We keep losing orders to static. Customers run film, trays and glass up to 250 mm wide through small machines, and the work picks up dust or sticks. I want our own ionizing static eliminator bar, with its high-voltage supply inside, mounted 100 mm to 1 m from the work. At 300 mm it should take a plate from 1,000 V to 100 V within 2 seconds and leave it within 30 V of zero. Plan on 10,000 a year at no more than €65 each, parts and assembly.

The machines give us 24 V on a five-pole M8 cable (1 is 24 V, 2 the guard-door signal, 3 is 0 V, 4 an alarm, 5 earth) and clean dry air or nitrogen at up to 5 bar in 6 mm tube. The tube fitting should be a standard R 1/8 one. Stay under 6 W and 80 l/min. No door signal, no high voltage. Each end mounts on two M4 screws 17 mm apart, and builders drill the frame to suit our length. With mounts, but without cable and hose, keep it within 440 mm long, 80 mm deep, 35 mm wide and 500 g. It must tilt at least 40° either way. Rooms are 0 to 40 °C.

The points that make the ions wear and get dirty, so an operator must be able to swap one by hand, without tools. A flat tray pushed against the bar must stay at least 3 mm from any live point, and touching a point mustn't pass more than 0.5 mA. Plastic that encloses live parts has to be V-0.

The designer's answer:

**What reaches the work, and what must not reach the hand**

The work needs ions of both signs, evenly over 250 mm, from as near as 100 mm. The bar holds several kilovolts in a 35 mm width, beside air at 0.5 MPa and fingers that change emitters. The main loads are the air's push on everything plugged in, the clamp that holds the aim, and the heat of a closed supply.

**Both signs from one row**

1. *Five needles, 60 mm apart.* The row is 240 mm long; half a pitch beyond each end gives 300 mm. Three needles at 120 mm would span the same row but stand further apart than the nearest work.
2. *Every needle gives both signs in turn.* Steady supplies with alternate positive and negative needles would put like needles 120 mm apart, which leaves bands at 100 mm. A bought potted module makes ±7 kV from 24 V and switches sign.
3. *The supply lies behind the needles.* A separate box would need a flexing 7 kV cable and connector. The 150 mm control board and 96 mm module fit end to end along the row, so the supply costs depth, not length.
4. *The bar measures its own balance.* The steel counter electrode round the needles touches only insulators and its sense lead, and the module's return floats. The board reads both currents and shifts the share of each sign.

**Seven kilovolts in 35 mm**

5. *A plastic case.* An aluminium extrusion would be stiff and lead heat well. But its 14 openings for lamps, keys, display, clips and hatch would have to be machined in every piece, while a mould forms them in the same shot; the cost target decides. The case is PC-ABS V0, an inverted U about 2 mm thick, and 1.4 mm at the rim where the electrode overlaps it.
6. *One strip feeds all needles.* Five wires would mean ten joints by hand. A 0.3 mm phosphor bronze strip has a spring tongue behind each needle, and a nozzle makes contact as it goes in. The cost target decides this.
7. *Live metal is buried.* The strip lies between manifold lid and partition, its edges bedded in epoxy. The high-voltage lead is potted at both ends. Creepage to the electrode is estimated at 18 mm, to be tested.
8. *Current is limited at the source.* 7 kV through the module's 35 MΩ gives 0.2 mA.
9. *Heat goes along the wall.* A 300 x 12 x 1.5 mm aluminium bar spreads the module's 3.6 W along the case.

**Air, and an emitter that comes out by hand**

10. *The air meets one metering hole.* A 1.1 mm orifice in the inlet port has 0.95 mm². At 6 bar absolute and 0.2 l/s per mm² and bar, it passes at most 68 l/min; a real drilled hole passes about 50. The air leaves round each needle and keeps its point clean.
11. *The manifold is a glued trough and lid.* Moulded closed in one piece, the passage would need a 295 mm core, which at 1° of draft narrows 5.1 mm a side, out of 6.3 mm. Pressure over the 7.6 mm half width pulls 3.8 N on each millimetre of seam. The tongue is glued on two faces 2.55 mm deep, so the glue sees about 0.75 MPa.
12. *Nozzles lock by a bayonet.* Between its two seal bores, 11.05 and 7.55 mm, air pushes a nozzle out with 51 mm² x 0.5 MPa = 26 N, too much to leave to seal friction. A screw thread would need several turns. Two lugs lock in 60°, past a 0.15 mm ridge, held there by a soft EPDM ring squeezed 0.25 mm.
13. *Fins are grip and guard.* Four fins end 4 mm ahead of the needle's tip.
14. *The port plugs in.* A steel keeper with one screw holds it against 50 mm² x 0.5 MPa = 25 N. Its Rp 1/8 thread takes the R 1/8 fitting.

**Hanging it and holding the aim**

15. *One bracket shape for both ends.* It turns about a pin on the plug-end cap. Its 4 mm pad lifts the arm over the keeper and its screw head, 3.3 mm high, at the inlet end. One mould serves both, again for cost.
16. *Springs keep the clamp tight.* Two disc springs press 105 N each. At a friction of 0.2 and 5.8 mm radius, a bracket holds 0.24 N m. The whole bar's weight at the longest possible lever, 4 N x 51 mm, is 0.20 N m. One bracket so carries the weight, but not a nozzle change or a pull on the hose; the inlet end therefore has its own, with the same screws and springs.

**What each family asks of its shape**

- Case, caps, hatch, keys, manifold, lid, partition, nozzles, light guide and brackets: injection moulded, which 10,000 a year repays. They need draft and cored thick places; seal bores carry no parting line.
- Electrode, contact strip and keeper: progressive dies, with bend radii of at least a thickness.
- Terminals: cold headed. Needles: cut from tungsten rod and ground.
- Air port: turned from aluminium bar, flats milled, anodised.
- Heat spreader: sawn flat bar. Label, window and flat rings: die cut. Panel film: laser cut. Control board: etched, placed, soldered and varnished.
- Bought: module, M8 plug, push-in fitting, display, switches, O-rings, inserts, springs and screws.

**Wired in the open, then closed**

1. Glue the lid to the trough and leak test it. Thread the high-voltage lead through the partition and solder it to the strip, lay the strip in and glue the partition over it. Bond on the module and pour the lead seal.
2. Set the board in the partition's forks, plug in the wires and test the unit at high voltage.
3. Bond the spreader into the case, lay in the keys, spread the module's silicone bed and slide the unit in until it clips.
4. Snap on the electrode and push its sense lead onto the tab.
5. Add window, light guide, film, label and hatch.
6. Put inserts and plug in the caps and screw the caps on. Tighten the fitting in the port on the bench, slip the keeper into the port's groove, plug both in together and drive the keeper's screw.
7. Crimp the needles into terminals, bond them into the nozzles, add the rings and lock the nozzles in.
8. Fit the brackets and test the bar.

**Against the brief**

- Width 250 mm: row 240 mm, 300 mm with half a pitch at each end; evenness from 100 mm to 1 m to be tested.
- Decay within 2 s and balance within 30 V: to be tested, with air and with nitrogen.
- Size with two brackets: 394 x 72.5 x 30 mm with the bar untilted, within 440 x 80 x 35 mm, met; tilted, it needs more width.
- Mass: 390 g of the 500 g, with both brackets. Met.
- Power: 4.5 W in use by the ratings, under 6 W, met; the start-up peak is to be tested.
- Air: at most 68 l/min, or 70 l/min of nitrogen, against 80 l/min, met. Holding 5 bar: to be tested on each manifold.
- M8, 6 mm tube and R 1/8: met. M4 at 17 mm: met at both ends.
- Door signal: without it the board's circuit holds both generators off; to be tested.
- Tilt: 45° each way for the 40° asked, met.
- 0 to 40 °C: the module is estimated to reach 69 °C in a 40 °C room; to be tested.
- Swap by hand: no tool needed; turning torque is estimated at 0.27 N m, to be tested.
- Tray to point: 4 mm, at least 3 mm asked, met. Touch current: 0.2 mA once steady, 0.5 mA allowed, met; the brief discharge of the strip itself is to be tested.
- V-0: housing, manifold and nozzles are V-0 grades, whose certificate must cover the case's thinnest wall, 0.9 mm behind the lamps' light guide. Plain polycarbonate and epoxy have no V-0 grade, so the window and light guide over the 24 V board are flame-retardant polycarbonate, and the seal round the high-voltage lead is a flame-retardant potting epoxy. The polyester film lies on the V-0 wall and closes none of its openings. The bought module's potting and the epoxy that beds the strip also enclose live parts, but no V-0 grade is set for either yet; both must be specified as V-0. The need is then met if each certificate covers the thickness used here: 0.5 mm in the window, 1.1 mm in the guide's flange and 1.35 mm in the seal. The price of the three and the light that the guide passes are to be checked.
- €65: not costed, so not shown; quotes for the parts at 10,000 a year and the assembly time must be added up before release. The strip, the shared bracket, the snap fits and the bought module serve it.

**Trade-offs I accept**

- The needle row sits 19 mm off the bar's middle, toward the plug end, so builders must allow for it.
- Even with both brackets, a sideways tug of about 15 N on the hose can turn the bar, so the hose must be tied to the frame.
- The board comes out only with the module, which is bedded in silicone. That is why the unit is tested before it goes in.
- The cap can't take a spanner's torque, so the inlet end's bracket must come off and the port be pulled out to change its fitting.
- There is no valve; air is switched upstream.

design.py (build123d, millimetres) builds the pieces and their assembly, and ends with product, the parts list, where each made piece names the folder of its shop programs. Its other words: bodies: what moves as one, the first standing still; joins: how the copies of a body hold; joints: a tree, each at 0 in the pose drawn; after: joints that move first; holds_by: the pair that keeps a setting, or hand, or load; stops: copies that meet at the end of a range; cables: drawn only; order: each copy with the way it comes from, and how far; show: about six seconds of the product at work; stands: false if it is held, hung or bolted down; mounted: what a wall, door or bench holds; along: threaded on before the wire is fixed; bends: pressed aside as the other moves; yearly: how many are made in a year; spec: the ratings, loads, sizes and flows of such a product; harnesses: wires and cables with their ends, holds and runs, cut to length. Part 1 of 2:

FILE: design.py
"""Static eliminator bar: five pulsed-AC emitters with sheath air and a built-in high-voltage supply.

The bar's frame: x along it from its middle, y from the emitter face to the back, z from its mid-plane toward the panel.
Manifold and nozzle pieces are built with their own z along the bar's y.
"""
from math import radians, tan

from build123d import *


DRAFT = 1
SLOPE = tan(radians(DRAFT))
WALL = 2
PLAY = 0.1
SNAP_PLAY = 0.2
GATE_ROOM = 0.5

# Bar
END = 173
HALF = 11.5
BACK = 45.5
PITCH = 60
FIRST_NOZZLE = -139
NOZZLES = [FIRST_NOZZLE + PITCH * i for i in range(5)]

# Counter electrode
COVER_T, COVER_R = 0.5, 1
COVER_END, COVER_FRONT, COVER_CREASE, COVER_EDGE = 166, 10, 8, 21
COVER_LEG = COVER_EDGE - SNAP_PLAY
LUG_PITCH, LUG_WINDOW, LUG_R, LUG_H = 63.5, (4.5, 2.6), 0.3, 1.8
LUGS, LUG_TOP = [LUG_PITCH * (i - 1.5) for i in range(4)], 12.3
POST_X, POST_HOLE, COVER_HOLE = 136.5, 4.5, 14.8
TAG_X, TAG_W, TAG_L, TAG_ANGLE = -153, 2.8, 8, 15  # push-on tab 2.8 x 0.5 to DIN 46244

# Case
CAP_PLATE = 6.5
CASE_END = END - CAP_PLATE
RIM, SKIRT = 12, HALF - COVER_T - PLAY
CASE_RIM = RIM + SNAP_PLAY
ROOM_HALF, ROOM_STEP, ROOM_NARROW, ROOM_BACK = 9.5, 36.2, 8.3, BACK - WALL
BULKHEAD_X, BULKHEAD_Y = 156, 19
GROOVE_Y, GROOVE_W, GROOVE_Z, RAIL_Z, RAIL_CHAMFER = 37.5, 3, 10.2, 11.2, 2
SCREW_YS, SCREW_Z, SCREW_D, PILOT_D, PILOT_L = (25.5, 43.2), 5, 2.2, 1.8, 9.5
HATCH_X, HATCH_SEAT, HATCH_T, PRY_W, PRY_LIP = (131.5, 161.5), 8, 1.8, 6, 0.9
HOOK_X, HOOK_W, HOOK_T, BARB, CATCH_Z, CATCH_YS = 145, 8, 1.15, 0.8, -3, (23, 42)
BARB_BACK = tan(radians(30))
CLIPS, CLIP_W, CLIP_H = (-110, 0, 110), 6, 2
EYE_X, EYE_W, EYE_BACK, EYE_T, EYE_HALF = -130, 6, 51, 1.5, 7.5
RIB, ROOT_R = 1.2, 0.6

# Panel
FILM_T, FILM_R, LABEL_R, LAMP_R, WINDOW_T, WINDOW_R = 0.25, 0.8, 0.5, 0.4, 0.5, 1
FILM = [(-154.5, 22), (96, 22), (102, 27.5), (129.5, 27.5), (129.5, 36.8), (-161.5, 36.8), (-161.5, 27)]
LABEL = [(99, 22), (129.5, 22), (129.5, 26.2), (103.5, 26.2)]
PANEL_Y = 31.8
LAMPS, LAMP = (-113, -107.7, -102.4, -95), (3, 1.8)
KEYS, KEY_HOLE = (-83.5, -72.5), 6.8
DISPLAY_X, DISPLAY_VIEW = -55, (18.5, 6.5)
WINDOW, LAMPS_X, LIGHT_FLANGE_T, LIGHT_END = (24, 9), (LAMPS[0] + LAMPS[-1]) / 2, 1.1, 5.1

# Electrics
BOARD_X, BOARD_Y, BOARD_Z, BOARD_T = (-140, 10), (22, 43.3), 2.4, 1.6
BOARD_TOP = BOARD_Z + BOARD_T
GUIDES, GUIDE_T, GUIDE_FRONT, GUIDE_LOW = (-118, -90, -41.5, -2), 1.4, 23, -4
SWITCH, SWITCH_H, SWITCH_BODY, KEY_TRAVEL = 4.5, 3.8, 3, 0.25
KEY_FLANGE, KEY_FLANGE_T, KEY_H = 8, 0.9, 3.2
DISPLAY = (21, 8.5, 3.6)
FORKS, FORK_TOP, PLUG_ROOM = (GUIDES[0] - 4, GUIDES[-1] - 4), 26.5, 0.6
MODULE_X, MODULE = 72, (96, 20, 15)
PEGS, PEG_D, PEG_L = (-35, 35), 2.6, 3
SPREADER = (300, 12, 1.5)
PLUG_THREAD, PLUG_FLAT, PLUG_TAIL, NUT_AF, NUT_T = 10, 4.2, 7, 12, 2.5  # M8 connector to IEC 61076-2-104, fixed by M10 x 0.75 with a flat
POLES = [place.position for place in PolarLocations(1.7, 5, 90)]
SUPPLY_AT, SENSE_AT, DRIVE_AT = (BOARD_X[0] + 3.5, 28), (BOARD_X[0] + 3.5, 38.3), (BOARD_X[1] - 3.5, 32.5)
DRIVE_Z, LEAD_Y = -4, 37  # where the module's six wires and its high-voltage lead leave the potting
WIRE_X, WIRE_Z, WIRE_CLIP, WIRE_CLIP_H = -153.4, 2.2, (4.4, 9), 4
SUPPLY_BORE, SENSE_BORE, WIRE_MOUTH = 2.1, 1.6, (0.3, 1.3)  # the clips are close on their bundles; the mouth, between these offsets, takes one wire at a time

# Manifold, lid and partition
MANIFOLD_END, TROUGH_HALF, PASSAGE_HALF, FLOOR, FLOOR_TOP, FLANGE_T = 152, 8.3, 6.3, 4.5, 6.3, 4.2
SOCKET_BORE, SOCKET_NECK, SOCKET_D, SOCKET_MOUTH, KEYHOLE_D = 11.05, 14, 16, -0.45, 8.5
LID_HALF, LID_TOP, LID_RIM, SLEEVE_BORE, SLEEVE_END, PARTITION_T = 9.2, 14, 17, 7.55, 10.5, 1.8
SLEEVE_TOP, PARTITION_TOP, PARTITION_HALF, DUCT_HALF = LID_TOP + 0.6, LID_RIM + PARTITION_T, 8, 2.4
AIR_SEAM, AIR_SEAM_DEPTH, LIVE_SEAM, BOND = (7.6, 9), 2.7, (4.8, 6.8), 0.15  # two glued grooves, between these half widths
TROUGH_RUN, LID_RUN = MANIFOLD_END - SKIRT, MANIFOLD_END - LID_HALF  # how much further out their ends lie than their sides
INLET_SLOT, INLET_SLOT_Y = (4.5, 1.7), 7.35
NOSE_TOP = 22
STRIP_T, STRIP_W, STRIP_R, STRIP_X, STRIP_PINS, PIN_D = 0.3, 7, 2, (-146, 139), (-109, 71), 2
TONGUE_W, TONGUE_ROOT, TONGUE_L, TONGUE_ANGLE, TONGUE_PRELOAD, TONGUE_R, TONGUE_SLOT = 3, 15, 17, 5.5, 3, 1, 0.6
LEAD_X, LEAD_D, LEAD_HOLE, CHIMNEY_BORE, CHIMNEY_D, CHIMNEY_TOP = 134, 2.6, 1, 5.6, 8.6, 26

# Nozzle
HEAD_BACK, HEAD_R, HEAD_RIM, OUTLET, OUTLET_D, FIN_BLEND = -2.2, 9.3, 1, -7.8, 2.2, 1
FIN = [(HEAD_BACK, 3, 11.5, 1.9, 3.2), (-7.5, 4.1, 10.9, 1.6, 2.4), (-10.5, 4.3, 8.9, 1.4, 1.8), (-12.3, 4.5, 7.1, 1.3, 1.4), (-13, 4.8, 6, 1.1, 1.1)]  # height, inner and outer radius, their thicknesses
SHANK_D, SHANK_END, STEM_D, STEM_END = SOCKET_BORE - 0.2, 4, SLEEVE_BORE - 0.2, 14
FRONT_SEAL, REAR_SEAL = (1.9, 8.6, 1.5), (12, 5.1, 1.5)  # height, groove root, cord
BAYONET_R, BAYONET_W, BAYONET_H, BAYONET_RAMP, JET_D, JET_Z = 5.3, 3.2, 3, (1, 0.7), 1.2, 9.2
BAYONET_SLOT, LEAD_IN, DETENT, UNLOCKED, OVERTURN = BAYONET_W + 0.7, 0.7, 0.15, 60, 4
RING_D, RING_BORE, RING_T = 18, 10.5, 2
NEEDLE_D, NEEDLE_TIP, NEEDLE_L, NEEDLE_POINT, NEEDLE_R = 1, -9, 22, 2, 0.1
TERMINAL_D, TERMINAL_SEAT, TERMINAL_IN, BARREL_D, TERMINAL_COLLAR, TERMINAL_OUT = 2.6, 1.8, 4, 1.9, 3.8, 1.4
NEEDLE_FLOOR = NEEDLE_TIP + NEEDLE_L - STEM_END
TERMINAL = [(0, NEEDLE_FLOOR), (NEEDLE_D / 2, NEEDLE_FLOOR), (NEEDLE_D / 2, -TERMINAL_IN), (BARREL_D / 2, -TERMINAL_IN), (BARREL_D / 2, -TERMINAL_SEAT - 0.6),
            (TERMINAL_D / 2, -TERMINAL_SEAT), (TERMINAL_D / 2, 0), (TERMINAL_COLLAR / 2, 0), (TERMINAL_COLLAR / 2, 0.6), (0.5, TERMINAL_OUT), (0, TERMINAL_OUT)]
NOZZLE_BORE = [(OUTLET_D / 2, OUTLET), (OUTLET_D / 2 - 0.03, OUTLET + 2), (TERMINAL_D / 2 + 0.02, JET_Z + 1), (TERMINAL_D / 2 + 0.06, STEM_END)]

# End caps
CAP_L, CAP_FRONT, CAP_CORNER, CAP_CREASE, CAP_HALF, CAP_R, CAP_ROUND = 22, -4, 11.6, 3.5, 13.9, 3, 2
HOOD_Y = (12.8, 23.5)
NOTCH_W, NOTCH_DEPTHS = 4.8, (2.5, 2)
MOUNT_Y, MOUNT_Z, INSERT_D, INSERT_L, INSERT_HEAD, INSERT_LIP = 38, 5.8, 4, 5, (5.5, 0.6), 1
VENT_X, VENT_D = -7, 4

# Air inlet
PORT_Y, PORT_D, PORT_OUT, PORT_IN, PORT_MOUTH = 8.2, 14, 3, 8.5, 15.6
PORT_FLATS, FLATS_FROM, SPIGOT_D, SPIGOT_L, AIR_D = 12, 3.5, 8, 8, 3.5
ORIFICE_D, AIR_DEPTH = 1.1, 5  # passes 50 l/min at 0.5 MPa
INLET_X, SPIGOT_FIT = END - PORT_IN - 0.5, SPIGOT_D - 0.15
PORT_SEAL = (-PORT_IN - 5, 5.6, 1.5)
PIPE_D, PIPE_PITCH, PIPE_L, PIPE_DRILL, PIPE_DEPTH = 9.73, 0.907, 7.5, 8.6, 9
KEEPER_T, KEEPER_R, KEEPER_JOG, KEEPER_ANGLE, KEEPER_KINK, KEEPER_GROOVE, KEEPER_CORNER, KEEPER_HOLE = 1.5, 1.5, 1.5, 30, 21, 11.8, 2.5, 2.6
KEEPER_SLOT = (-KEEPER_JOG - PLAY, -KEEPER_JOG + KEEPER_T + PLAY)
KEEPER = [(13, -3), (20.5, -8.5), (29, -8.5), (29, 4), (24.5, 8.5), (20.5, 8.5), (13, 3)]
FITTING_AF, FITTING_IN, FITTING_L, TUBE_D, COLLAR_D, COLLAR_TRAVEL = 12, 5, 11.5, 6, 11, 0.8

# Bracket
ARM_T, ARM_FRONT, ARM_HALF, ARM_CHAMFER = 3.5, 20, 14.5, 5
LIP_Y, LIP_OUT, LIP_IN, FOOT_HALF, FOOT_Y, FOOT_BACK, FOOT_L, FOOT_T = 42, 4.5, 13, 15, 53.5, 59.5, 20, 4
DISC_R, DISC_STEP, CHANNEL, SIGHT = 15.5, 1.5, (3.5, 2), (38.5, 12)
PAD_R, PAD_H = 8.7, 4
FOOT_SLOT_X, FOOT_SLOT_Z, FOOT_SLOT = -12, 8.5, (7, 4.5)  # for M4 screws on ISO 7089 washers
WASHER_T, DISC_T, DISC_FITTED = 0.5, 0.3, 0.35
PIVOT_D, PIVOT_L, AIM = 4, 3, 45


def mirrored(half):
    """A whole outline from its upper half."""
    return half + [(u, -v) for u, v in reversed(half) if v]


def across(x, way=1):
    """The plane across the bar at x, with y as its first axis, facing along way."""
    return Plane((x, 0, 0), x_dir=(0, 1, 0), z_dir=(way, 0, 0))


def facing(y, way=1):
    """The plane along the bar at y, with x as its first axis, facing along way."""
    return Plane((0, y, 0), x_dir=(1, 0, 0), z_dir=(0, way, 0))


def level(z, way=1):
    """The level plane at z, facing up or down."""
    return Plane((0, 0, z), x_dir=(1, 0, 0), z_dir=(0, 0, way))


def row(places, v=0):
    return Locations(*[(u, v) for u in places])


def span(u0, u1, v0, v1, mode=Mode.ADD):
    """A rectangle between two pairs of limits."""
    with Locations(((u0 + u1) / 2, (v0 + v1) / 2)):
        Rectangle(abs(u1 - u0), abs(v1 - v0), mode=mode)


def oblong(run, half, mode=Mode.ADD):
    """One of the outlines that run round the manifold, one inside the other."""
    RectangleRounded(2 * (run + half), 2 * half, max(half - 3.5, 1), mode=mode)


def seam(run, halves, gap=0):
    """A groove round the manifold or, less the gap for glue, its tongue. The groove is wider at its ends."""
    slack = 0 if gap else PLAY
    oblong(run + slack, halves[1] - gap)
    oblong(run - slack, halves[0] + gap, Mode.SUBTRACT)


def groove(seal, r):
    """The corners of an O-ring groove in a turned outline of radius r, going up."""
    z, root, cord = seal
    return [(r, z - 0.7 * cord), (root / 2, z - 0.7 * cord), (root / 2, z + 0.7 * cord), (r, z + 0.7 * cord)]


def turned(outline, mode=Mode.ADD):
    """Revolves an outline of (radius, height) about z."""
    with BuildSketch(Plane.XZ) as section:
        Polygon(*outline, align=None)
    return revolve(section.sketch, Axis.Z, mode=mode)


# The back of the case and caps, with the grooves of the mounting rail
RAIL = [(GROOVE_Y, HALF), (GROOVE_Y + 0.3, GROOVE_Z), (GROOVE_Y + GROOVE_W - 0.3, GROOVE_Z), (GROOVE_Y + GROOVE_W, RAIL_Z),
        (BACK - RAIL_CHAMFER, RAIL_Z), (BACK, RAIL_Z - RAIL_CHAMFER), (BACK + 0.2, 0)]
SCREWS = [(y, z) for y in SCREW_YS for z in (SCREW_Z, -SCREW_Z)]


def case_room():
    """The inside of the case, open toward the emitters, between two bulkheads"""
    half = ROOM_HALF - (BULKHEAD_Y - RIM) * SLOPE
    with BuildPart() as room:
        with BuildSketch(Plane.YZ):
            Polygon(*mirrored([(RIM, ROOM_HALF), (BULKHEAD_Y, half)]), align=None)
        extrude(amount=CASE_END, both=True)
        for y0, y1, z in ((BULKHEAD_Y, ROOM_STEP, half), (ROOM_STEP, ROOM_BACK, ROOM_NARROW)):
            with BuildSketch(facing(y0)):
                Rectangle(2 * (BULKHEAD_X - (y0 - BULKHEAD_Y) * SLOPE), 2 * z)
            extrude(amount=y1 - y0, taper=DRAFT)
        fillet(room.faces().sort_by(Axis.Y)[-1].edges(), ROOT_R)
    return room.part


def make_case():
    with BuildPart() as case:
        with BuildSketch(Plane.YZ):
            Polygon(*mirrored([(CASE_RIM, SKIRT), (COVER_EDGE + PLAY, SKIRT), (COVER_EDGE + 0.2, HALF), *RAIL]), align=None)
        extrude(amount=CASE_END, both=True)
        add(case_room(), mode=Mode.SUBTRACT)
        # End pockets round the screw bosses
        for way in (1, -1):
            with BuildSketch(across(way * CASE_END, -way)):
                Polygon(*mirrored([(BULKHEAD_Y + 1.6, 9.2), (ROOM_STEP - 2, 9.2), (GROOVE_Y, ROOM_NARROW), (GROOVE_Y + GROOVE_W, ROOM_NARROW),
                                   (GROOVE_Y + GROOVE_W, SCREW_Z - SCREW_D), (ROOM_BACK, SCREW_Z - SCREW_D)]), align=None)
                for side in (1, -1):
                    span(SCREW_YS[0] - SCREW_D, SCREW_YS[0] + SCREW_D, side * (SCREW_Z - SCREW_D), side * HALF, Mode.SUBTRACT)
            extrude(amount=CASE_END - BULKHEAD_X - 1.6, taper=DRAFT, mode=Mode.SUBTRACT)
            with BuildSketch(across(way * CASE_END, -way)):
                with Locations(*SCREWS):
                    Circle(PILOT_D / 2 + 0.03)
            extrude(amount=PILOT_L, taper=0.5, mode=Mode.SUBTRACT)
        # Guides that hold the board over its whole width, with a lead-in, and at its ends, where they pass under its plugs
        with BuildSketch(facing(ROOM_BACK, -1)):
            with row(GUIDES):
                span(-GUIDE_T / 2, GUIDE_T / 2, GUIDE_LOW, BOARD_Z - PLAY)
                span(-GUIDE_T / 2, GUIDE_T / 2, BOARD_TOP + PLAY, ROOM_HALF + 0.5)
            for x, way in zip(BOARD_X, (-1, 1)):
                span(x + way * 0.3, x + way * (0.3 + GUIDE_T), GUIDE_LOW, BOARD_TOP - PLUG_ROOM)
        extrude(amount=ROOM_BACK - GUIDE_FRONT, taper=0.5)
        with BuildSketch(across(BOARD_X[0])):
            with Locations((GUIDE_FRONT, BOARD_Z + BOARD_T / 2)):
                Polygon(*mirrored([(0, 2.2), (2, BOARD_T / 2)]), align=None)
        extrude(amount=BOARD_X[1] - BOARD_X[0], mode=Mode.SUBTRACT)
        # Ribs on the back wall: the module's stops, the hatch's catch and its ledge
        for x0, x1, z0, z1, height in (*[(MODULE_X + way * (MODULE[0] / 2 + 0.3), MODULE_X + way * (MODULE[0] / 2 + 0.3 + RIB), -5, 5, 4) for way in (1, -1)],
                                       (HOOK_X - HOOK_W, HOOK_X + HOOK_W, CATCH_Z, CATCH_Z + RIB, ROOM_BACK - CATCH_YS[1]),
                                       (HATCH_X[0], HATCH_X[0] + 1.6, 3, ROOM_HALF, 10)):
            with BuildSketch(facing(ROOM_BACK, -1)):
                span(x0, x1, z0, z1)
            extrude(amount=height, taper=DRAFT)
        # Eye for a cable tie
        with BuildSketch():
            span(EYE_X - EYE_W / 2, EYE_X + EYE_W / 2, BACK - 1, EYE_BACK)
            span(EYE_X - EYE_W / 2 + EYE_T, EYE_X + EYE_W / 2 - EYE_T, BACK + 0.2, EYE_BACK - EYE_T, Mode.SUBTRACT)
        extrude(amount=EYE_HALF, both=True, taper=DRAFT)
        with BuildSketch(level(HATCH_SEAT)):
            span(*HATCH_X, COVER_EDGE + PLAY, BACK + 1)
        extrude(amount=HALF, mode=Mode.SUBTRACT)
        # Panel: recesses and openings
        with BuildSketch(level(HALF - FILM_T)):
            Polygon(*FILM, align=None)
            Polygon(*LABEL, align=None)
            offset(amount=PLAY, kind=Kind.INTERSECTION)
        extrude(amount=FILM_T, mode=Mode.SUBTRACT)
        for x, depth in ((LAMPS_X, LIGHT_FLANGE_T), (DISPLAY_X, WINDOW_T)):
            with BuildSketch(level(HALF - FILM_T - depth)):
                with row([x], PANEL_Y):
                    RectangleRounded(WINDOW[0] + 0.4, WINDOW[1] + 0.4, WINDOW_R)
            extrude(amount=depth, mode=Mode.SUBTRACT)
        with BuildSketch(level(HALF)):
            add(panel_openings())
        extrude(amount=-3, mode=Mode.SUBTRACT)
        # Windows for the lid's clips
        with BuildSketch():
            for x in CLIPS:
                span(x - CLIP_W / 2 - 0.5, x + CLIP_W / 2 + 0.5, LID_TOP - 0.05, LID_TOP + CLIP_H + 0.5)
        extrude(amount=HALF, both=True, mode=Mode.SUBTRACT)
    return case.part


def panel_openings():
    with BuildSketch() as openings:
        with row(LAMPS, PANEL_Y):
            RectangleRounded(*LAMP, LAMP_R)
        with row(KEYS, PANEL_Y):
            Circle(KEY_HOLE / 2)
        with row([DISPLAY_X], PANEL_Y):
            RectangleRounded(*DISPLAY_VIEW, FILM_R)
    return openings.sketch


def make_hatch():
    x0, x1, front = HATCH_X[0] + 0.15, HATCH_X[1] - 0.15, COVER_EDGE + 0.3
    with BuildPart() as hatch:
        with BuildSketch(across(x0)):
            Polygon((front, HATCH_SEAT), (BACK + 0.02, HATCH_SEAT), *RAIL[-2::-1], (front + 0.06, HALF), align=None)
        extrude(amount=x1 - x0)
        with BuildSketch(level(HATCH_SEAT)):
            span(x0, x1, front, BACK + 1)
        extrude(amount=HALF, taper=DRAFT, mode=Mode.INTERSECT)
        with BuildSketch(level(HATCH_SEAT)):
            span(x0 + 1.6, x1 - 1.6, CATCH_YS[0] + 0.3, ROOM_STEP)
        extrude(amount=HALF - HATCH_T - HATCH_SEAT, taper=DRAFT, mode=Mode.SUBTRACT)
        fillet(hatch.edges(Select.LAST).group_by(Axis.Z)[-1], ROOT_R)
        # Pry notch, undercut so that a blade gets beneath its lip
        with BuildSketch(across(HOOK_X - PRY_W / 2)):
            span(COVER_EDGE, front + PRY_LIP, HATCH_SEAT, HALF)
            span(COVER_EDGE, CATCH_YS[0] + PLAY, HATCH_SEAT, HALF - PRY_LIP)
        extrude(amount=PRY_W, mode=Mode.SUBTRACT)
        # Two lips that bear inside the case's back wall
        with BuildSketch(level(HATCH_SEAT)):
            for way in (1, -1):
                span(HOOK_X + way * (HOOK_W / 2 + 1.5), HOOK_X + way * (HOOK_W + 1.5), CATCH_YS[1] - 0.3, ROOM_BACK - 0.3)
        extrude(amount=-2.5, taper=3)
        # Two snap hooks whose sloped backs let go when the hatch is pried
        with BuildSketch(across(HOOK_X - HOOK_W / 2)):
            for y, way, root in ((CATCH_YS[0], 1, HALF - 1), (CATCH_YS[1], -1, HATCH_SEAT + 1)):
                outline = [(PLAY, root), (PLAY, CATCH_Z + PLAY * BARB_BACK), (-BARB, CATCH_Z - BARB * BARB_BACK), (-BARB, CATCH_Z - 1), (0.2, CATCH_Z - 3),
                           (HOOK_T, CATCH_Z - 3), (HOOK_T + 0.2, root)]
                Polygon(*[(y + way * u, z) for u, z in outline], align=None)
        extrude(amount=HOOK_W)
    return hatch.part


def make_panel_film():
    with BuildPart() as film:
        with BuildSketch() as outline:
            Polygon(*FILM, align=None)
            fillet(outline.vertices(), FILM_R)
            add(panel_openings(), mode=Mode.SUBTRACT)
        extrude(amount=FILM_T)
    return film.part


def make_label():
    with BuildPart() as label:
        with BuildSketch() as outline:
            Polygon(*LABEL, align=None)
            fillet(outline.vertices(), LABEL_R)
        extrude(amount=FILM_T)
    return label.part


def make_window():
    with BuildPart() as window:
        with BuildSketch():
            RectangleRounded(*WINDOW, WINDOW_R)
        extrude(amount=WINDOW_T)
    return window.part


def make_light_guide():
    """A flange behind the film with a pipe down to each lamp; the pipes' ends are frosted"""
    with BuildPart() as guide:
        with BuildSketch():
            RectangleRounded(WINDOW[0] - 2 * GATE_ROOM, WINDOW[1], WINDOW_R)
        extrude(amount=LIGHT_FLANGE_T, taper=DRAFT)
        for z, way, length in ((0, -1, HALF - FILM_T - LIGHT_FLANGE_T - LIGHT_END), (LIGHT_FLANGE_T, 1, FILM_T)):
            with BuildSketch(level(z, way)):
                with row([x - LAMPS_X for x in LAMPS]):
                    RectangleRounded(LAMP[0] - 0.3, LAMP[1] - 0.3, LAMP_R)
            extrude(amount=length, taper=DRAFT)
    return guide.part


def make_key():
    r = KEY_HOLE / 2 - 0.15
    with BuildPart() as key:
        turned([(0, 0), (KEY_FLANGE / 2, 0), (KEY_FLANGE / 2 - 0.02, KEY_FLANGE_T), (r, KEY_FLANGE_T), (r - 0.03, KEY_H), (0, KEY_H)])
        fillet(key.edges().sort_by(Axis.Z)[-1], 0.4)
    return key.part


def make_counter_electrode():
    with BuildPart() as cover:
        with BuildSketch(Plane.YZ) as section:
            for t, mode in ((0, Mode.ADD), (COVER_T, Mode.SUBTRACT)):
                with BuildSketch(mode=mode) as skin:
                    Polygon(*mirrored([(0, COVER_FRONT), (COVER_CREASE, HALF), (2 * COVER_EDGE, HALF)]), align=None)
                    offset(amount=-t, kind=Kind.INTERSECTION)
                    fillet(skin.vertices().filter_by_position(Axis.X, -1, COVER_EDGE), COVER_R + COVER_T - t)
            span(0, COVER_LEG, -HALF, HALF, Mode.INTERSECT)
        extrude(amount=COVER_END, both=True)
        with BuildSketch(facing(0)):
            with row(NOZZLES):
                Circle(COVER_HOLE / 2)
            with row([POST_X]):
                Circle(POST_HOLE / 2)
            span(-COVER_END, TAG_X + 1, -TAG_W / 2 - 1, TAG_W / 2 + 1)
            span(TAG_X, TAG_X + 1, -TAG_W / 2, TAG_W / 2, Mode.SUBTRACT)
        extrude(amount=COVER_T, mode=Mode.SUBTRACT)
        with BuildSketch():
            with row(LUGS, LUG_TOP - LUG_WINDOW[1] / 2):
                RectangleRounded(*LUG_WINDOW, LUG_R)
        extrude(amount=HALF, both=True, mode=Mode.SUBTRACT)
        # Tab for the sense lead; it points to the bar's open end, from where the receptacle is pushed on
        with BuildSketch():
            with BuildLine():
                bend = CenterArc((TAG_X, COVER_R + COVER_T), COVER_R + COVER_T / 2, -90, -TAG_ANGLE)
                PolarLine(bend @ 1, TAG_L, 180 - TAG_ANGLE)
            trace(line_width=COVER_T)
        extrude(amount=TAG_W / 2, both=True)
    return cover.part


HOOD = mirrored([(CAP_FRONT, CAP_CORNER), (CAP_CREASE, CAP_HALF), (HOOD_Y[1] + 0.3, CAP_HALF)])
HOOD_INSIDE = [(CAP_FRONT + WALL, CAP_CORNER - 1.4), (CAP_CREASE + 0.3, CAP_HALF - WALL)]


def make_cap(inlet):
    """Built with its end face at x = 0. The inlet cap takes the air port and its keeper, the blind cap has a vent, the supply plug and the bracket's pivot."""
    notches = [(y, z, depth) for y, depth in zip(SCREW_YS, NOTCH_DEPTHS) for z in (SCREW_Z, -SCREW_Z)]
    if inlet:
        del notches[1]
    with BuildPart() as cap:
        with BuildSketch(across(-CAP_PLATE)):
            Polygon(*mirrored([(HOOD_Y[0], HALF), *RAIL]), align=None)
        extrude(amount=CAP_PLATE, taper=DRAFT)
        with BuildSketch(facing(0)):
            for side in (1, -1):
                Polygon(*[(x, side * z) for x, z in ((-2.5, HALF + 0.5), (0, HALF - 2), (0, HALF + 0.5))], align=None)
        extrude(amount=BACK + 1, mode=Mode.SUBTRACT)
        with BuildSketch():
            Polygon((-1.5, BACK + 0.5), (0, BACK - 1), (0, BACK + 0.5), align=None)
        extrude(amount=HALF, both=True, mode=Mode.SUBTRACT)
        with BuildPart() as hood:
            with BuildSketch(across(-CAP_L)) as section:
                Polygon(*HOOD, align=None)
                fillet(section.vertices().group_by(Axis.X)[0], CAP_R)
            extrude(amount=CAP_L, taper=DRAFT)
            fillet(hood.faces().sort_by(Axis.X)[-1].edges().sort_by(Axis.Y)[:-1], CAP_ROUND)
            with BuildSketch():
                Polygon((-CAP_L, HOOD_Y[0]), (-CAP_PLATE, HOOD_Y[1]), (-CAP_PLATE, BACK), (-CAP_L, BACK), align=None)
            extrude(amount=CAP_HALF, both=True, mode=Mode.SUBTRACT)
        # Inside: mouth over the electrode, two ribs that bear on it, and coring round the screw pads
        with BuildSketch(across(-CAP_L)):
            Polygon(*mirrored([*HOOD_INSIDE, (BACK, CAP_HALF - WALL)]), align=None)
        extrude(amount=CAP_L - CAP_PLATE, taper=DRAFT, mode=Mode.SUBTRACT)
        with BuildSketch(across(-CAP_PLATE)):
            Polygon(*mirrored([*[(y + 0.3, z - 0.3) for y, z in HOOD_INSIDE], (21.7, CAP_HALF - WALL - 0.3), (21.7, 1.2), (30.3, 1.2), (30.3, 9.2), (34.2, 9.2),
                               (34.2, 1.4), (ROOM_BACK, 1.4)]), align=None)
            if inlet:
                span(21, SCREW_YS[0] - 2.4, 0, -9.2)
                span(SCREW_YS[0] + 2.4, 32, 0, -9.2)
        extrude(amount=CAP_PLATE - WALL, taper=DRAFT, mode=Mode.SUBTRACT)
        with BuildSketch(across(-1, -1)):
            for side in (1, -1):
                span(CAP_FRONT + 1, 1, side * 3.6, side * 5.2)
        extrude(amount=CAP_L - 3, taper=0.6)
        with BuildSketch():
            Polygon((-CAP_L, CAP_FRONT + WALL), (-CAP_L + 2, CAP_FRONT + WALL + 0.8), (-CAP_L + 5, 0), (-CAP_PLATE, 0), (-WALL, -0.1), (-WALL, 2), (-CAP_L, 2), align=None)
        extrude(amount=5.5, both=True, mode=Mode.SUBTRACT)
        if inlet:
            with BuildSketch(across(-WALL + 0.5, -1)):
                Polygon(*mirrored([(CAP_FRONT + 1.5, 5), (1, 5.4), (PORT_Y - 4, 9.3), (PORT_Y + 4, 9.3), (PORT_Y + 9.4, 4)]), align=None)
            extrude(amount=CAP_PLATE - WALL + 0.5, taper=DRAFT)
            with BuildSketch(across(-FLATS_FROM + 0.3)):
                with row([PORT_Y]):
                    Circle(PORT_MOUTH / 2)
            extrude(amount=FLATS_FROM, taper=-DRAFT, mode=Mode.SUBTRACT)
            with BuildSketch(across(-CAP_PLATE)):
                with row([PORT_Y]):
                    Circle(PORT_D / 2 + 0.25)
                    Rectangle(PORT_MOUTH, PORT_FLATS + 0.4, mode=Mode.INTERSECT)
            extrude(amount=CAP_PLATE, taper=DRAFT, mode=Mode.SUBTRACT)
            with BuildSketch(across(-WALL)):
                Polygon(*KEEPER, align=None)
                offset(amount=0.3, kind=Kind.INTERSECTION)
                span(KEEPER_KINK + 0.3, BACK, -HALF, HALF, Mode.SUBTRACT)
            extrude(amount=WALL + 1, mode=Mode.SUBTRACT)
        else:
            with BuildSketch(facing(CAP_FRONT)):
                with row([VENT_X]):
                    Circle(VENT_D / 2)
            extrude(amount=WALL + 0.6, mode=Mode.SUBTRACT)
            # The supply plug's hole, whose flat stops it turning, and the bracket's pivot
            with BuildSketch(across(-WALL)):
                with row([PORT_Y]):
                    Circle(PLUG_THREAD / 2 + PLAY)
                span(PORT_Y + PLUG_FLAT + PLAY, BACK, -HALF, HALF, Mode.SUBTRACT)
            extrude(amount=WALL, taper=-DRAFT, mode=Mode.SUBTRACT)
            with BuildSketch(across(0)):
                with row([MOUNT_Y]):
                    Circle(PIVOT_D / 2)
            extrude(amount=PIVOT_L, taper=DRAFT)
        # Screw notches and holes; seats for the bracket's inserts
        for y, z, depth in notches:
            out = Vector(1, 0) if y > MOUNT_Y else Vector(0, z / SCREW_Z)
            with BuildSketch(across(-depth)):
                SlotCenterPoint(Vector(y, z) + out * 5, (y, z), NOTCH_W)
            extrude(amount=depth, taper=-DRAFT, mode=Mode.SUBTRACT)
        with BuildSketch(across(-CAP_PLATE)):
            with Locations(*SCREWS):
                Circle(SCREW_D / 2 + 0.2)
            with Locations((MOUNT_Y, MOUNT_Z), (MOUNT_Y, -MOUNT_Z)):
                Circle(1.7)
        extrude(amount=CAP_PLATE, taper=0.55, mode=Mode.SUBTRACT)
        for r, depth in ((INSERT_D / 2 + 0.02, CAP_PLATE - INSERT_LIP), (INSERT_HEAD[0] / 2 + PLAY, CAP_PLATE - INSERT_LIP - INSERT_L + INSERT_HEAD[1])):
            with BuildSketch(across(-CAP_PLATE)):
                with Locations((MOUNT_Y, MOUNT_Z), (MOUNT_Y, -MOUNT_Z)):
                    Circle(r)
            extrude(amount=depth, taper=0.55, mode=Mode.SUBTRACT)
    return cap.part


def make_inlet_cap():
    return make_cap(True)


def make_blind_cap():
    return make_cap(False)


def keyhole():
    """The way of a nozzle's stem and lugs through the trough's floor, flared at its mouth"""
    flare = lambda half: [(half + LEAD_IN, FLOOR), (half, FLOOR + LEAD_IN), (half, SLEEVE_END)]
    with BuildPart() as hole:
        with BuildSketch(Plane.XZ):
            Polygon(*[(u, z) for z, u in mirrored([(z, u) for u, z in flare(BAYONET_SLOT / 2)])], align=None)
        extrude(amount=SOCKET_BORE, both=True)
        Cylinder(BAYONET_R + 0.15, 2 * RIM, mode=Mode.INTERSECT)
        turned([(0, FLOOR), *flare(KEYHOLE_D / 2), (0, SLEEVE_END)])
    return hole.part.rotate(Axis.Z, -UNLOCKED)


def bayonet_seat():
    """What stands on the floor for each locked lug: a stop ahead of it and a detent ridge behind it"""
    lug = BAYONET_W / 2 + 0.02
    with BuildPart() as seat:
        with BuildSketch(level(FLOOR_TOP)):
            span(-lug, -BAYONET_R - 0.7, -2.5, PASSAGE_HALF + 0.5)
            Rectangle(BAYONET_SLOT, 2 * SOCKET_D, rotation=-UNLOCKED, mode=Mode.SUBTRACT)
            Circle(KEYHOLE_D / 2 + PLAY, mode=Mode.SUBTRACT)
        extrude(amount=BAYONET_H - 0.6)
        with BuildSketch(Plane.XZ):
            with Locations((lug, FLOOR_TOP)):
                Polygon((0, 0), (1.1, 0), (0.7, DETENT), (0.4, DETENT), align=None)
        extrude(amount=-BAYONET_R)
    return seat.part


def inlet_slot():
    """The air's way from the spigot's bore into the trough"""
    with BuildPart() as slot:
        with BuildSketch(across(INLET_X - SPIGOT_L)):
            with row([0], INLET_SLOT_Y):
                SlotOverall(*INLET_SLOT)
        extrude(amount=TROUGH_RUN + PASSAGE_HALF - 1 - INLET_X + SPIGOT_L, taper=0.5)
    return slot.part


def make_manifold():
    """The air trough with five bayonet sockets"""
    with BuildPart() as manifold:
        with BuildSketch(level(RIM, -1)):
            oblong(TROUGH_RUN, SKIRT)
        extrude(amount=FLANGE_T, taper=DRAFT)
        with BuildSketch(level(RIM - FLANGE_T, -1)):
            oblong(TROUGH_RUN, TROUGH_HALF)
        extrude(amount=RIM - FLANGE_T - FLOOR, taper=DRAFT)
        with BuildSketch(level(FLOOR, -1)):
            with row(NOZZLES):
                Circle(SOCKET_D / 2)
            with row([POST_X]):
                Circle(POST_HOLE / 2 + 1.7)
        extrude(amount=FLOOR - COVER_T, taper=DRAFT)
        with BuildSketch(level(COVER_T, -1)):
            with row(NOZZLES):
                Circle(SOCKET_NECK / 2)
        extrude(amount=COVER_T - SOCKET_MOUTH, taper=DRAFT)
        with BuildSketch(level(COVER_T)):
            with row([POST_X]):
                Circle(POST_HOLE / 2 + 0.2)
        extrude(amount=FLOOR - COVER_T, taper=DRAFT, mode=Mode.SUBTRACT)
        # Lugs for the counter electrode
        for x in LUGS:
            with BuildSketch(across(x - LUG_WINDOW[0] / 2 + 0.5)):
                Polygon(*[(y, z) for z, y in mirrored([(RIM - LUG_H, SKIRT - PLAY), (RIM - 0.4, HALF), (RIM, HALF)])], align=None)
            extrude(amount=LUG_WINDOW[0] - 1)
        # Inlet boss
        with BuildSketch(level(PORT_Y)):
            Polygon((MANIFOLD_END - 4, 0), (MANIFOLD_END - 4, 3.5), (MANIFOLD_END + 0.3, 3.6), (MANIFOLD_END + 3, SPIGOT_D / 2 + WALL),
                    (INLET_X, SPIGOT_D / 2 + WALL), (INLET_X, 0), align=None)
        revolve(axis=Axis((0, 0, PORT_Y), (1, 0, 0)))
        with BuildSketch(level(RIM)):
            oblong(TROUGH_RUN, PASSAGE_HALF)
        extrude(amount=FLOOR_TOP - RIM, taper=DRAFT, mode=Mode.SUBTRACT)
        fillet(manifold.edges(Select.LAST).group_by(Axis.Z)[0], ROOT_R)
        # Groove for the lid; the air comes in beneath it
        with BuildSketch(level(RIM)):
            seam(TROUGH_RUN, AIR_SEAM)
        extrude(amount=-AIR_SEAM_DEPTH, taper=DRAFT, mode=Mode.SUBTRACT)
        with Locations(Plane((INLET_X, 0, PORT_Y), z_dir=(1, 0, 0))):
            CounterSinkHole(SPIGOT_D / 2, SPIGOT_D / 2 + 0.5, SPIGOT_L, 50)
        add(inlet_slot(), mode=Mode.SUBTRACT)
        # Sockets: seal bore, stops and detents, keyhole
        for more, depth, taper in ((0.025, FLOOR - SOCKET_MOUTH, 0.55), (0.5, 1.2, 25)):
            with BuildSketch(level(SOCKET_MOUTH)):
                with row(NOZZLES):
                    Circle(SOCKET_BORE / 2 + more)
            extrude(amount=depth, taper=taper, mode=Mode.SUBTRACT)
        seat, hole = bayonet_seat(), keyhole()
        with row(NOZZLES):
            with PolarLocations(0, 2):
                add(seat)
            add(hole, mode=Mode.SUBTRACT)
    return manifold.part


def make_manifold_lid():
    """Closes the trough, takes the nozzles' rear seals and carries the contact strip"""
    bed = LID_RIM - STRIP_T
    with BuildPart() as lid:
        for way, height in ((-1, LID_TOP - RIM), (1, PARTITION_TOP - LID_TOP)):
            with BuildSketch(level(LID_TOP, way)):
                RectangleRounded(2 * MANIFOLD_END, 2 * LID_HALF, 4)
            extrude(amount=height, taper=DRAFT)
        # Seat for the partition, ledges that clamp the strip's edges, the duct under its tongues, and the groove round it
        for half, top, floor in ((PARTITION_HALF, PARTITION_TOP, LID_RIM), (sum(LIVE_SEAM) / 2, LID_RIM, bed), (DUCT_HALF, bed, LID_TOP)):
            with BuildSketch(level(top, -1)):
                oblong(LID_RUN + PLAY, half)
            extrude(amount=top - floor, taper=DRAFT, mode=Mode.SUBTRACT)
        with BuildSketch(level(LID_RIM, -1)):
            seam(LID_RUN, LIVE_SEAM)
        extrude(amount=LID_RIM - LID_TOP, taper=DRAFT, mode=Mode.SUBTRACT)
        # Tongue for the trough's groove, and the seal sleeves
        with BuildSketch(level(RIM, -1)):
            seam(TROUGH_RUN, AIR_SEAM, BOND)
        extrude(amount=AIR_SEAM_DEPTH - BOND, taper=DRAFT)
        with BuildSketch(level(RIM, -1)):
            with row(NOZZLES):
                Circle(SLEEVE_BORE / 2 + 1.5)
        extrude(amount=RIM - SLEEVE_END, taper=DRAFT)
        with Locations(*[Plane((x, 0, SLEEVE_END), z_dir=(0, 0, -1)) for x in NOZZLES]):
            CounterSinkHole(SLEEVE_BORE / 2, SLEEVE_BORE / 2 + 0.35, SLEEVE_TOP - SLEEVE_END, 50)
        # Ribs under the strip, two with pins
        with BuildSketch(level(LID_TOP)):
            with row([x + TONGUE_ROOT + 2 for x in NOZZLES]):
                Rectangle(RIB, STRIP_W)
            with row(STRIP_PINS):
                Rectangle(PIN_D + 0.6, STRIP_W)
        extrude(amount=bed - LID_TOP)
        with BuildSketch(level(bed)):
            with row(STRIP_PINS):
                Circle(PIN_D / 2)
        extrude(amount=1, taper=3)
        # Nose that takes the air's thrust to the case's bulkhead
        with BuildSketch(level(LID_TOP)):
            span(-BULKHEAD_X, 0.9 - MANIFOLD_END, -WALL / 2, WALL / 2)
        extrude(amount=NOSE_TOP - LID_TOP, taper=DRAFT)
        # A hooked clip at each side of the nose, for the supply and the sense wires: they take the pull off the plugs and keep the wires from the bulkhead
        with BuildSketch(level(LID_TOP)):
            with row([WIRE_X]):
                RectangleRounded(*WIRE_CLIP, ROOT_R)
            for way, bore in ((-1, SUPPLY_BORE), (1, SENSE_BORE)):
                with row([WIRE_X], way * WIRE_Z):
                    Circle(bore / 2, mode=Mode.SUBTRACT)
                    span(*WIRE_MOUTH, 0, way * LID_HALF, Mode.SUBTRACT)
        extrude(amount=WIRE_CLIP_H, taper=0.6)
        for x in CLIPS:
            for side in (1, -1):
                with BuildSketch(across(x - CLIP_W / 2)):
                    outline = [(LID_HALF - 0.5, 0), (ROOM_HALF + 0.45, 0), (ROOM_HALF + 0.45, 0.4), (LID_HALF - 0.2, CLIP_H), (LID_HALF - 0.5, CLIP_H)]
                    Polygon(*[(side * y, LID_TOP + z) for y, z in outline], align=None)
                extrude(amount=CLIP_W)
    return lid.part


def make_contact_strip():
    """The high-voltage bus with a spring tongue for each needle"""
    flat = TONGUE_L - radians(TONGUE_ANGLE) * (TONGUE_R + STRIP_T / 2)
    with BuildPart() as strip:
        with BuildSketch():
            with row([sum(STRIP_X) / 2]):
                RectangleRounded(STRIP_X[1] - STRIP_X[0], STRIP_W, STRIP_R)
            with row([x + TONGUE_ROOT for x in NOZZLES]):
                span(TONGUE_SLOT, -TONGUE_L - TONGUE_SLOT, -TONGUE_W / 2 - TONGUE_SLOT, TONGUE_W / 2 + TONGUE_SLOT, Mode.SUBTRACT)
                span(0, TONGUE_SLOT, -TONGUE_W / 2, TONGUE_W / 2)
            for x, d in ((STRIP_PINS[0], PIN_D + 2 * PLAY), (LEAD_X, LEAD_HOLE)):
                with row([x]):
                    Circle(d / 2, mode=Mode.SUBTRACT)
            with row([STRIP_PINS[1]]):
                SlotOverall(PIN_D + 1.2, PIN_D + 2 * PLAY, mode=Mode.SUBTRACT)
        extrude(amount=STRIP_T)
        with BuildSketch(Plane.XZ):
            for x in NOZZLES:
                with BuildLine():
                    inner, outer = (CenterArc((x + TONGUE_ROOT, -TONGUE_R), r, 90, TONGUE_ANGLE) for r in (TONGUE_R, TONGUE_R + STRIP_T))
                    Polyline(inner @ 1, inner @ 1 + inner % 1 * flat, outer @ 1 + outer % 1 * flat, outer @ 1)
                    Line(inner @ 0, outer @ 0)
                make_face()
        extrude(amount=TONGUE_W / 2, both=True)
    return strip.part


def make_partition():
    """Traps the strip and shuts the high-voltage room off; the glue round its tongue also beds the strip's edges"""
    with BuildPart() as plate:
        with BuildSketch(level(LID_RIM)):
            oblong(LID_RUN - GATE_ROOM, PARTITION_HALF - BOND)
        extrude(amount=PARTITION_T, taper=DRAFT)
        with BuildSketch(level(LID_RIM, -1)):
            seam(LID_RUN, LIVE_SEAM, BOND)
        extrude(amount=LID_RIM - LID_TOP - BOND, taper=DRAFT)
        with BuildSketch(level(LID_RIM)):
            with row(STRIP_PINS):
                SlotOverall(PIN_D + 0.8, PIN_D + PLAY)
        extrude(amount=0.8, mode=Mode.SUBTRACT)
        # Board and module are wired on the partition: two forks take the board's edge, two ribs with pegs the module
        pegs, module_front = [MODULE_X + x for x in PEGS], ROOM_BACK - MODULE[1]
        for xs, thickness, top in ((FORKS, GUIDE_T, FORK_TOP), (pegs, RIB, module_front - SNAP_PLAY)):
            with BuildSketch(level(PARTITION_TOP)):
                with row(xs):
                    Rectangle(thickness, 2 * LIVE_SEAM[1])
            extrude(amount=top - PARTITION_TOP, taper=DRAFT)
        slot, middle = BOARD_T / 2 + PLAY, -BOARD_Z - BOARD_T / 2
        with BuildSketch(across(BOARD_X[0])):
            Polygon(*[(middle + y, z) for z, y in mirrored([(BOARD_Y[0], slot), (FORK_TOP - 1, slot + 0.05), (FORK_TOP, slot + 0.6)])], align=None)
        extrude(amount=BOARD_X[1] - BOARD_X[0], mode=Mode.SUBTRACT)
        with BuildSketch(level(PARTITION_TOP)):
            with row(pegs):
                Circle(PEG_D / 2)
        extrude(amount=module_front + PEG_L - PARTITION_TOP, taper=DRAFT)
        # A stop at each end of the board, catch for the hatch, chimney for the lead
        with BuildSketch(level(PARTITION_TOP)):
            with row([x + way * (PLAY + RIB / 2) for x, way in zip(BOARD_X, (-1, 1))], middle):
                Rectangle(RIB, 2 * BOARD_T)
        extrude(amount=GUIDE_FRONT - SNAP_PLAY - PARTITION_TOP, taper=DRAFT)
        with BuildSketch(level(PARTITION_TOP)):
            span(HOOK_X - HOOK_W / 2 - 1, HOOK_X + HOOK_W / 2 + 1, -CATCH_Z, -CATCH_Z - RIB)
        extrude(amount=CATCH_YS[0] - PARTITION_TOP, taper=DRAFT)
        for d, mode in ((CHIMNEY_D, Mode.ADD), (CHIMNEY_BORE, Mode.SUBTRACT)):
            with BuildSketch(level(LID_RIM)):
                with row([LEAD_X]):
                    Circle(d / 2)
            extrude(amount=CHIMNEY_TOP - LID_RIM, taper=DRAFT, mode=mode)
    return plate.part


def make_lead_seal():
    """Epoxy that is poured into the chimney, round the lead and over its solder joint"""
    with BuildPart() as seal:
        with BuildSketch():
            Circle(CHIMNEY_BORE / 2)
        extrude(amount=CHIMNEY_TOP - LID_RIM - 0.5, taper=DRAFT)
        Hole(LEAD_D / 2)
    return seal.part


def make_heat_spreader():
    """Leads the module's heat along the case's wall"""
    return make_block(*SPREADER)

def make_nozzle():
    """As locked: the lugs lie along y, the fins on the diagonals."""
    shank, stem = SHANK_D / 2, STEM_D / 2
    with BuildPart() as nozzle:
        with BuildSketch(Plane.XZ):
            with BuildLine():
                Polyline((1.5, OUTLET), *NOZZLE_BORE, (stem - 0.3, STEM_END), (stem, STEM_END - 0.4), *groove(REAR_SEAL, stem)[::-1], (stem, SHANK_END),
                         (shank - 0.3, SHANK_END), (shank, SHANK_END - 0.4), *groove(FRONT_SEAL, shank)[::-1], (shank, HEAD_BACK), (HEAD_R, HEAD_BACK),
                         (HEAD_R - SLOPE, HEAD_BACK - HEAD_RIM))
                RadiusArc((HEAD_R - SLOPE, HEAD_BACK - HEAD_RIM), (1.5, OUTLET), -12)
            make_face()
        revolve(axis=Axis.Z)
        with BuildPart(mode=Mode.PRIVATE) as fin:
            for z, r0, r1, t0, t1 in FIN:
                with BuildSketch(level(z)) as section:
                    Polygon(*mirrored([(r0, t0 / 2), (r1, t1 / 2)]), align=None)
                    fillet(section.vertices().group_by(Axis.X)[-1], 0.4 * t1)
                    fillet(section.vertices().group_by(Axis.X)[0], 0.35 * t0)
            loft(ruled=True)
        with PolarLocations(0, 4, 45):
            add(fin.part)
        fillet(nozzle.edges(Select.NEW).filter_by(GeomType.BSPLINE), FIN_BLEND)
        # Bayonet lugs, pointed to find the keyhole, each with a ramp that draws the nozzle in
        with BuildPart(mode=Mode.PRIVATE) as lug:
            w, top = BAYONET_W / 2, FLOOR_TOP + BAYONET_H
            with BuildSketch(Plane.XZ):
                Polygon((BAYONET_RAMP[0] - w, FLOOR_TOP), (w, FLOOR_TOP), (w, top - LEAD_IN), (w - LEAD_IN, top), (LEAD_IN - w, top), (-w, top - LEAD_IN),
                        (-w, FLOOR_TOP + BAYONET_RAMP[1]), align=None)
            extrude(amount=-BAYONET_R - 1)
            turned([(stem - 0.5, FLOOR), (BAYONET_R, FLOOR), (BAYONET_R, top - LEAD_IN), (BAYONET_R - LEAD_IN - 0.2, top + 0.2), (stem - 0.5, top + 0.2)], Mode.INTERSECT)
        with PolarLocations(0, 2):
            add(lug.part)
        # Three ribs that centre the needle behind the outlet, and the air hole
        with BuildPart(mode=Mode.PRIVATE) as rib:
            with BuildSketch(Plane.XZ):
                Polygon((NEEDLE_D / 2 + 0.03, OUTLET + 2), (1.4, OUTLET + 2), (1.4, OUTLET + 6), (NEEDLE_D / 2 + 0.05, OUTLET + 4), align=None)
            extrude(amount=0.3, both=True)
        with PolarLocations(0, 3, 60):
            add(rib.part)
        with BuildSketch(Plane.YZ):
            with Locations((0, JET_Z)):
                Circle(JET_D / 2)
        extrude(amount=stem, mode=Mode.SUBTRACT)
    return nozzle.part


def make_flat_ring():
    """The spring of the bayonet's detent: insulating, peroxide-cured EPDM of 30 Shore A, soft enough for fingers to turn the nozzle"""
    with BuildPart() as ring:
        with BuildSketch():
            Circle(RING_D / 2)
            Circle(RING_BORE / 2, mode=Mode.SUBTRACT)
        extrude(amount=RING_T)
    return ring.part


def make_needle():
    with BuildPart() as needle:
        turned([(0, 0), (NEEDLE_R, 0), (NEEDLE_D / 2, NEEDLE_POINT), (NEEDLE_D / 2, NEEDLE_L), (0, NEEDLE_L)])
        fillet(needle.edges().sort_by(Axis.Z)[0], NEEDLE_R)
    return needle.part


def make_terminal():
    """Its origin is under the collar. The needle is crimped in the thin barrel, round which spare glue finds room"""
    with BuildPart() as terminal:
        turned(TERMINAL)
    return terminal.part


def make_air_port():
    """Built along z, with the cap's end face at z = 0."""
    r, tip, core = PORT_D / 2, -PORT_IN - SPIGOT_L, PIPE_DRILL / 2
    slot, cone = KEEPER_SLOT, lambda d: (d - ORIFICE_D) / 2 * tan(radians(31))
    with BuildPart() as port:
        turned([(AIR_D / 2, tip), (SPIGOT_FIT / 2 - 0.5, tip), (SPIGOT_FIT / 2, tip + 0.5), *groove(PORT_SEAL, SPIGOT_FIT / 2),
                (SPIGOT_FIT / 2, -PORT_IN), (r, -PORT_IN), (r, slot[0]), (KEEPER_GROOVE / 2, slot[0]), (KEEPER_GROOVE / 2, slot[1]), (r, slot[1]),
                (r, PORT_OUT - 0.5), (r - 0.5, PORT_OUT), (PIPE_D / 2, PORT_OUT), (PIPE_D / 2, PORT_OUT - PIPE_L), (core, PORT_OUT - PIPE_L),
                (core, PORT_OUT - PIPE_DEPTH), (ORIFICE_D / 2, PORT_OUT - PIPE_DEPTH - cone(PIPE_DRILL)), (ORIFICE_D / 2, tip + AIR_DEPTH + cone(AIR_D)),
                (AIR_D / 2, tip + AIR_DEPTH)])
        # Flats for a 12 mm spanner, which also keep it from turning in the cap
        with BuildSketch(level(-FLATS_FROM + 0.5, -1)):
            for side in (1, -1):
                span(side * PORT_FLATS / 2, side * PORT_D, -r, r)
        extrude(amount=PORT_IN, mode=Mode.SUBTRACT)
    return port.part


def make_keeper():
    """Lies on z = 0, with the cap's y and z as its x and y. The jogged toe stands in the port's groove."""
    foot = KEEPER_KINK - KEEPER_JOG / tan(radians(KEEPER_ANGLE))
    with BuildPart() as keeper:
        with BuildSketch(Plane.XZ):
            with BuildLine():
                FilletPolyline((PORT_Y, KEEPER_T / 2 - KEEPER_JOG), (foot, KEEPER_T / 2 - KEEPER_JOG), (KEEPER_KINK, KEEPER_T / 2), (MOUNT_Y, KEEPER_T / 2),
                               radius=KEEPER_R + KEEPER_T / 2)
            trace(line_width=KEEPER_T)
        extrude(amount=HALF, both=True)
        with BuildSketch():
            add(keeper_outline())
        extrude(amount=KEEPER_JOG + KEEPER_T, both=True, mode=Mode.INTERSECT)
    return keeper.part


def keeper_outline():
    with BuildSketch() as outline:
        Polygon(*KEEPER, align=None)
        fillet(outline.vertices().filter_by_position(Axis.X, KEEPER_KINK - 1, BACK), KEEPER_CORNER)
        with row([PORT_Y]):
            Circle(KEEPER_GROOVE / 2 + PLAY, mode=Mode.SUBTRACT)
        with Locations((SCREW_YS[0], -SCREW_Z)):
            Circle(KEEPER_HOLE / 2, mode=Mode.SUBTRACT)
    return outline.sketch


def make_bracket():
    """Built with the arm's inner face at x = 0. It fits either cap with the same screws: its pad lifts the arm over the keeper."""
    seat = FOOT_BACK - FOOT_T
    with BuildPart() as bracket:
        with BuildSketch(across(0, -1)):
            Polygon(*mirrored([(ARM_FRONT, ARM_HALF - ARM_CHAMFER), (ARM_FRONT + ARM_CHAMFER, ARM_HALF), (LIP_Y + 2, ARM_HALF), (LIP_Y + 2, FOOT_HALF),
                               (FOOT_BACK + 0.5, FOOT_HALF)]), align=None)
        extrude(amount=ARM_T, taper=DRAFT)
        # Foot with two flanges, and the frame that reaches toward the bar
        with BuildSketch(across(0, -1)):
            Polygon(*mirrored([(seat, LIP_IN), (FOOT_Y, LIP_IN), (FOOT_Y, FOOT_HALF), (FOOT_BACK + 0.5, FOOT_HALF)]), align=None)
        extrude(amount=FOOT_L, taper=0.6)
        with BuildSketch(across(0)):
            span(LIP_Y, FOOT_BACK + 0.5, -FOOT_HALF, FOOT_HALF)
            span(LIP_Y, seat, -LIP_IN, LIP_IN, Mode.SUBTRACT)
        extrude(amount=LIP_OUT, taper=DRAFT)
        with BuildSketch(across(0, -1)):
            span(LIP_Y, seat, -LIP_IN, LIP_IN)
            with row([MOUNT_Y]):
                Circle(DISC_R, mode=Mode.SUBTRACT)
        extrude(amount=DISC_STEP, mode=Mode.SUBTRACT)
        with BuildSketch(across(0)):
            with row([MOUNT_Y]):
                Circle(PAD_R)
        extrude(amount=PAD_H, taper=DRAFT)
        with BuildSketch(across(-FOOT_L)):
            Polygon(*mirrored([(FOOT_BACK - CHANNEL[1], CHANNEL[0]), (FOOT_BACK, CHANNEL[0] + 1.5), (FOOT_BACK, FOOT_HALF), (FOOT_BACK + 1, FOOT_HALF)]), align=None)
        extrude(amount=FOOT_L + LIP_OUT, mode=Mode.SUBTRACT)
        with BuildSketch(facing(FOOT_BACK, -1)):
            with Locations((FOOT_SLOT_X, FOOT_SLOT_Z), (FOOT_SLOT_X, -FOOT_SLOT_Z)):
                SlotOverall(*FOOT_SLOT)
        extrude(amount=FOOT_T, mode=Mode.SUBTRACT)
        # A sight hole at each side of the arm; pivot hole and two arcs for the clamp screws, which alone guide it on the inlet cap
        for way in (1, -1):
            with BuildSketch(across(0, way)):
                with row([MOUNT_Y]):
                    Circle(PIVOT_D / 2 + 0.05)
                for middle in (90, 270):
                    SlotArc(Edge.make_circle(MOUNT_Z, Plane((MOUNT_Y, 0)), middle - AIM + 1.5, middle + AIM - 1.5), 3.3)
                with Locations(*mirrored([SIGHT])):
                    Circle(0.9)
            extrude(amount=PAD_H, taper=-0.55, mode=Mode.SUBTRACT)
    return bracket.part


def make_board():
    """The bare control board, in the bar's x and y"""
    with BuildPart() as board:
        with BuildSketch():
            span(*BOARD_X, *BOARD_Y)
        extrude(amount=BOARD_T)
    return board.part


# Bought parts

def make_block(length, width, height):
    with BuildPart() as block:
        Box(length, width, height, align=(Align.CENTER, Align.CENTER, Align.MIN))
    return block.part


def make_module():
    """Two blind mounting holes face the partition"""
    with BuildPart() as module:
        add(make_block(*MODULE))
        with Locations(*[Plane((x, -MODULE[1] / 2, MODULE[2] / 2), z_dir=(0, -1, 0)) for x in PEGS]):
            Hole(PEG_D / 2 + PLAY, PEG_L + 0.5)
    return module.part


def make_switch():
    with BuildPart() as switch:
        add(make_block(SWITCH, SWITCH, SWITCH_BODY))
        with Locations((0, 0, SWITCH_BODY)):
            Hole(1.3, 1.5 + KEY_TRAVEL)
    return switch.part


def make_plunger():
    with BuildPart() as plunger:
        turned([(0, SWITCH_BODY - 1.5), (1.25, SWITCH_BODY - 1.5), (1.25, SWITCH_H), (0, SWITCH_H)])
    return plunger.part
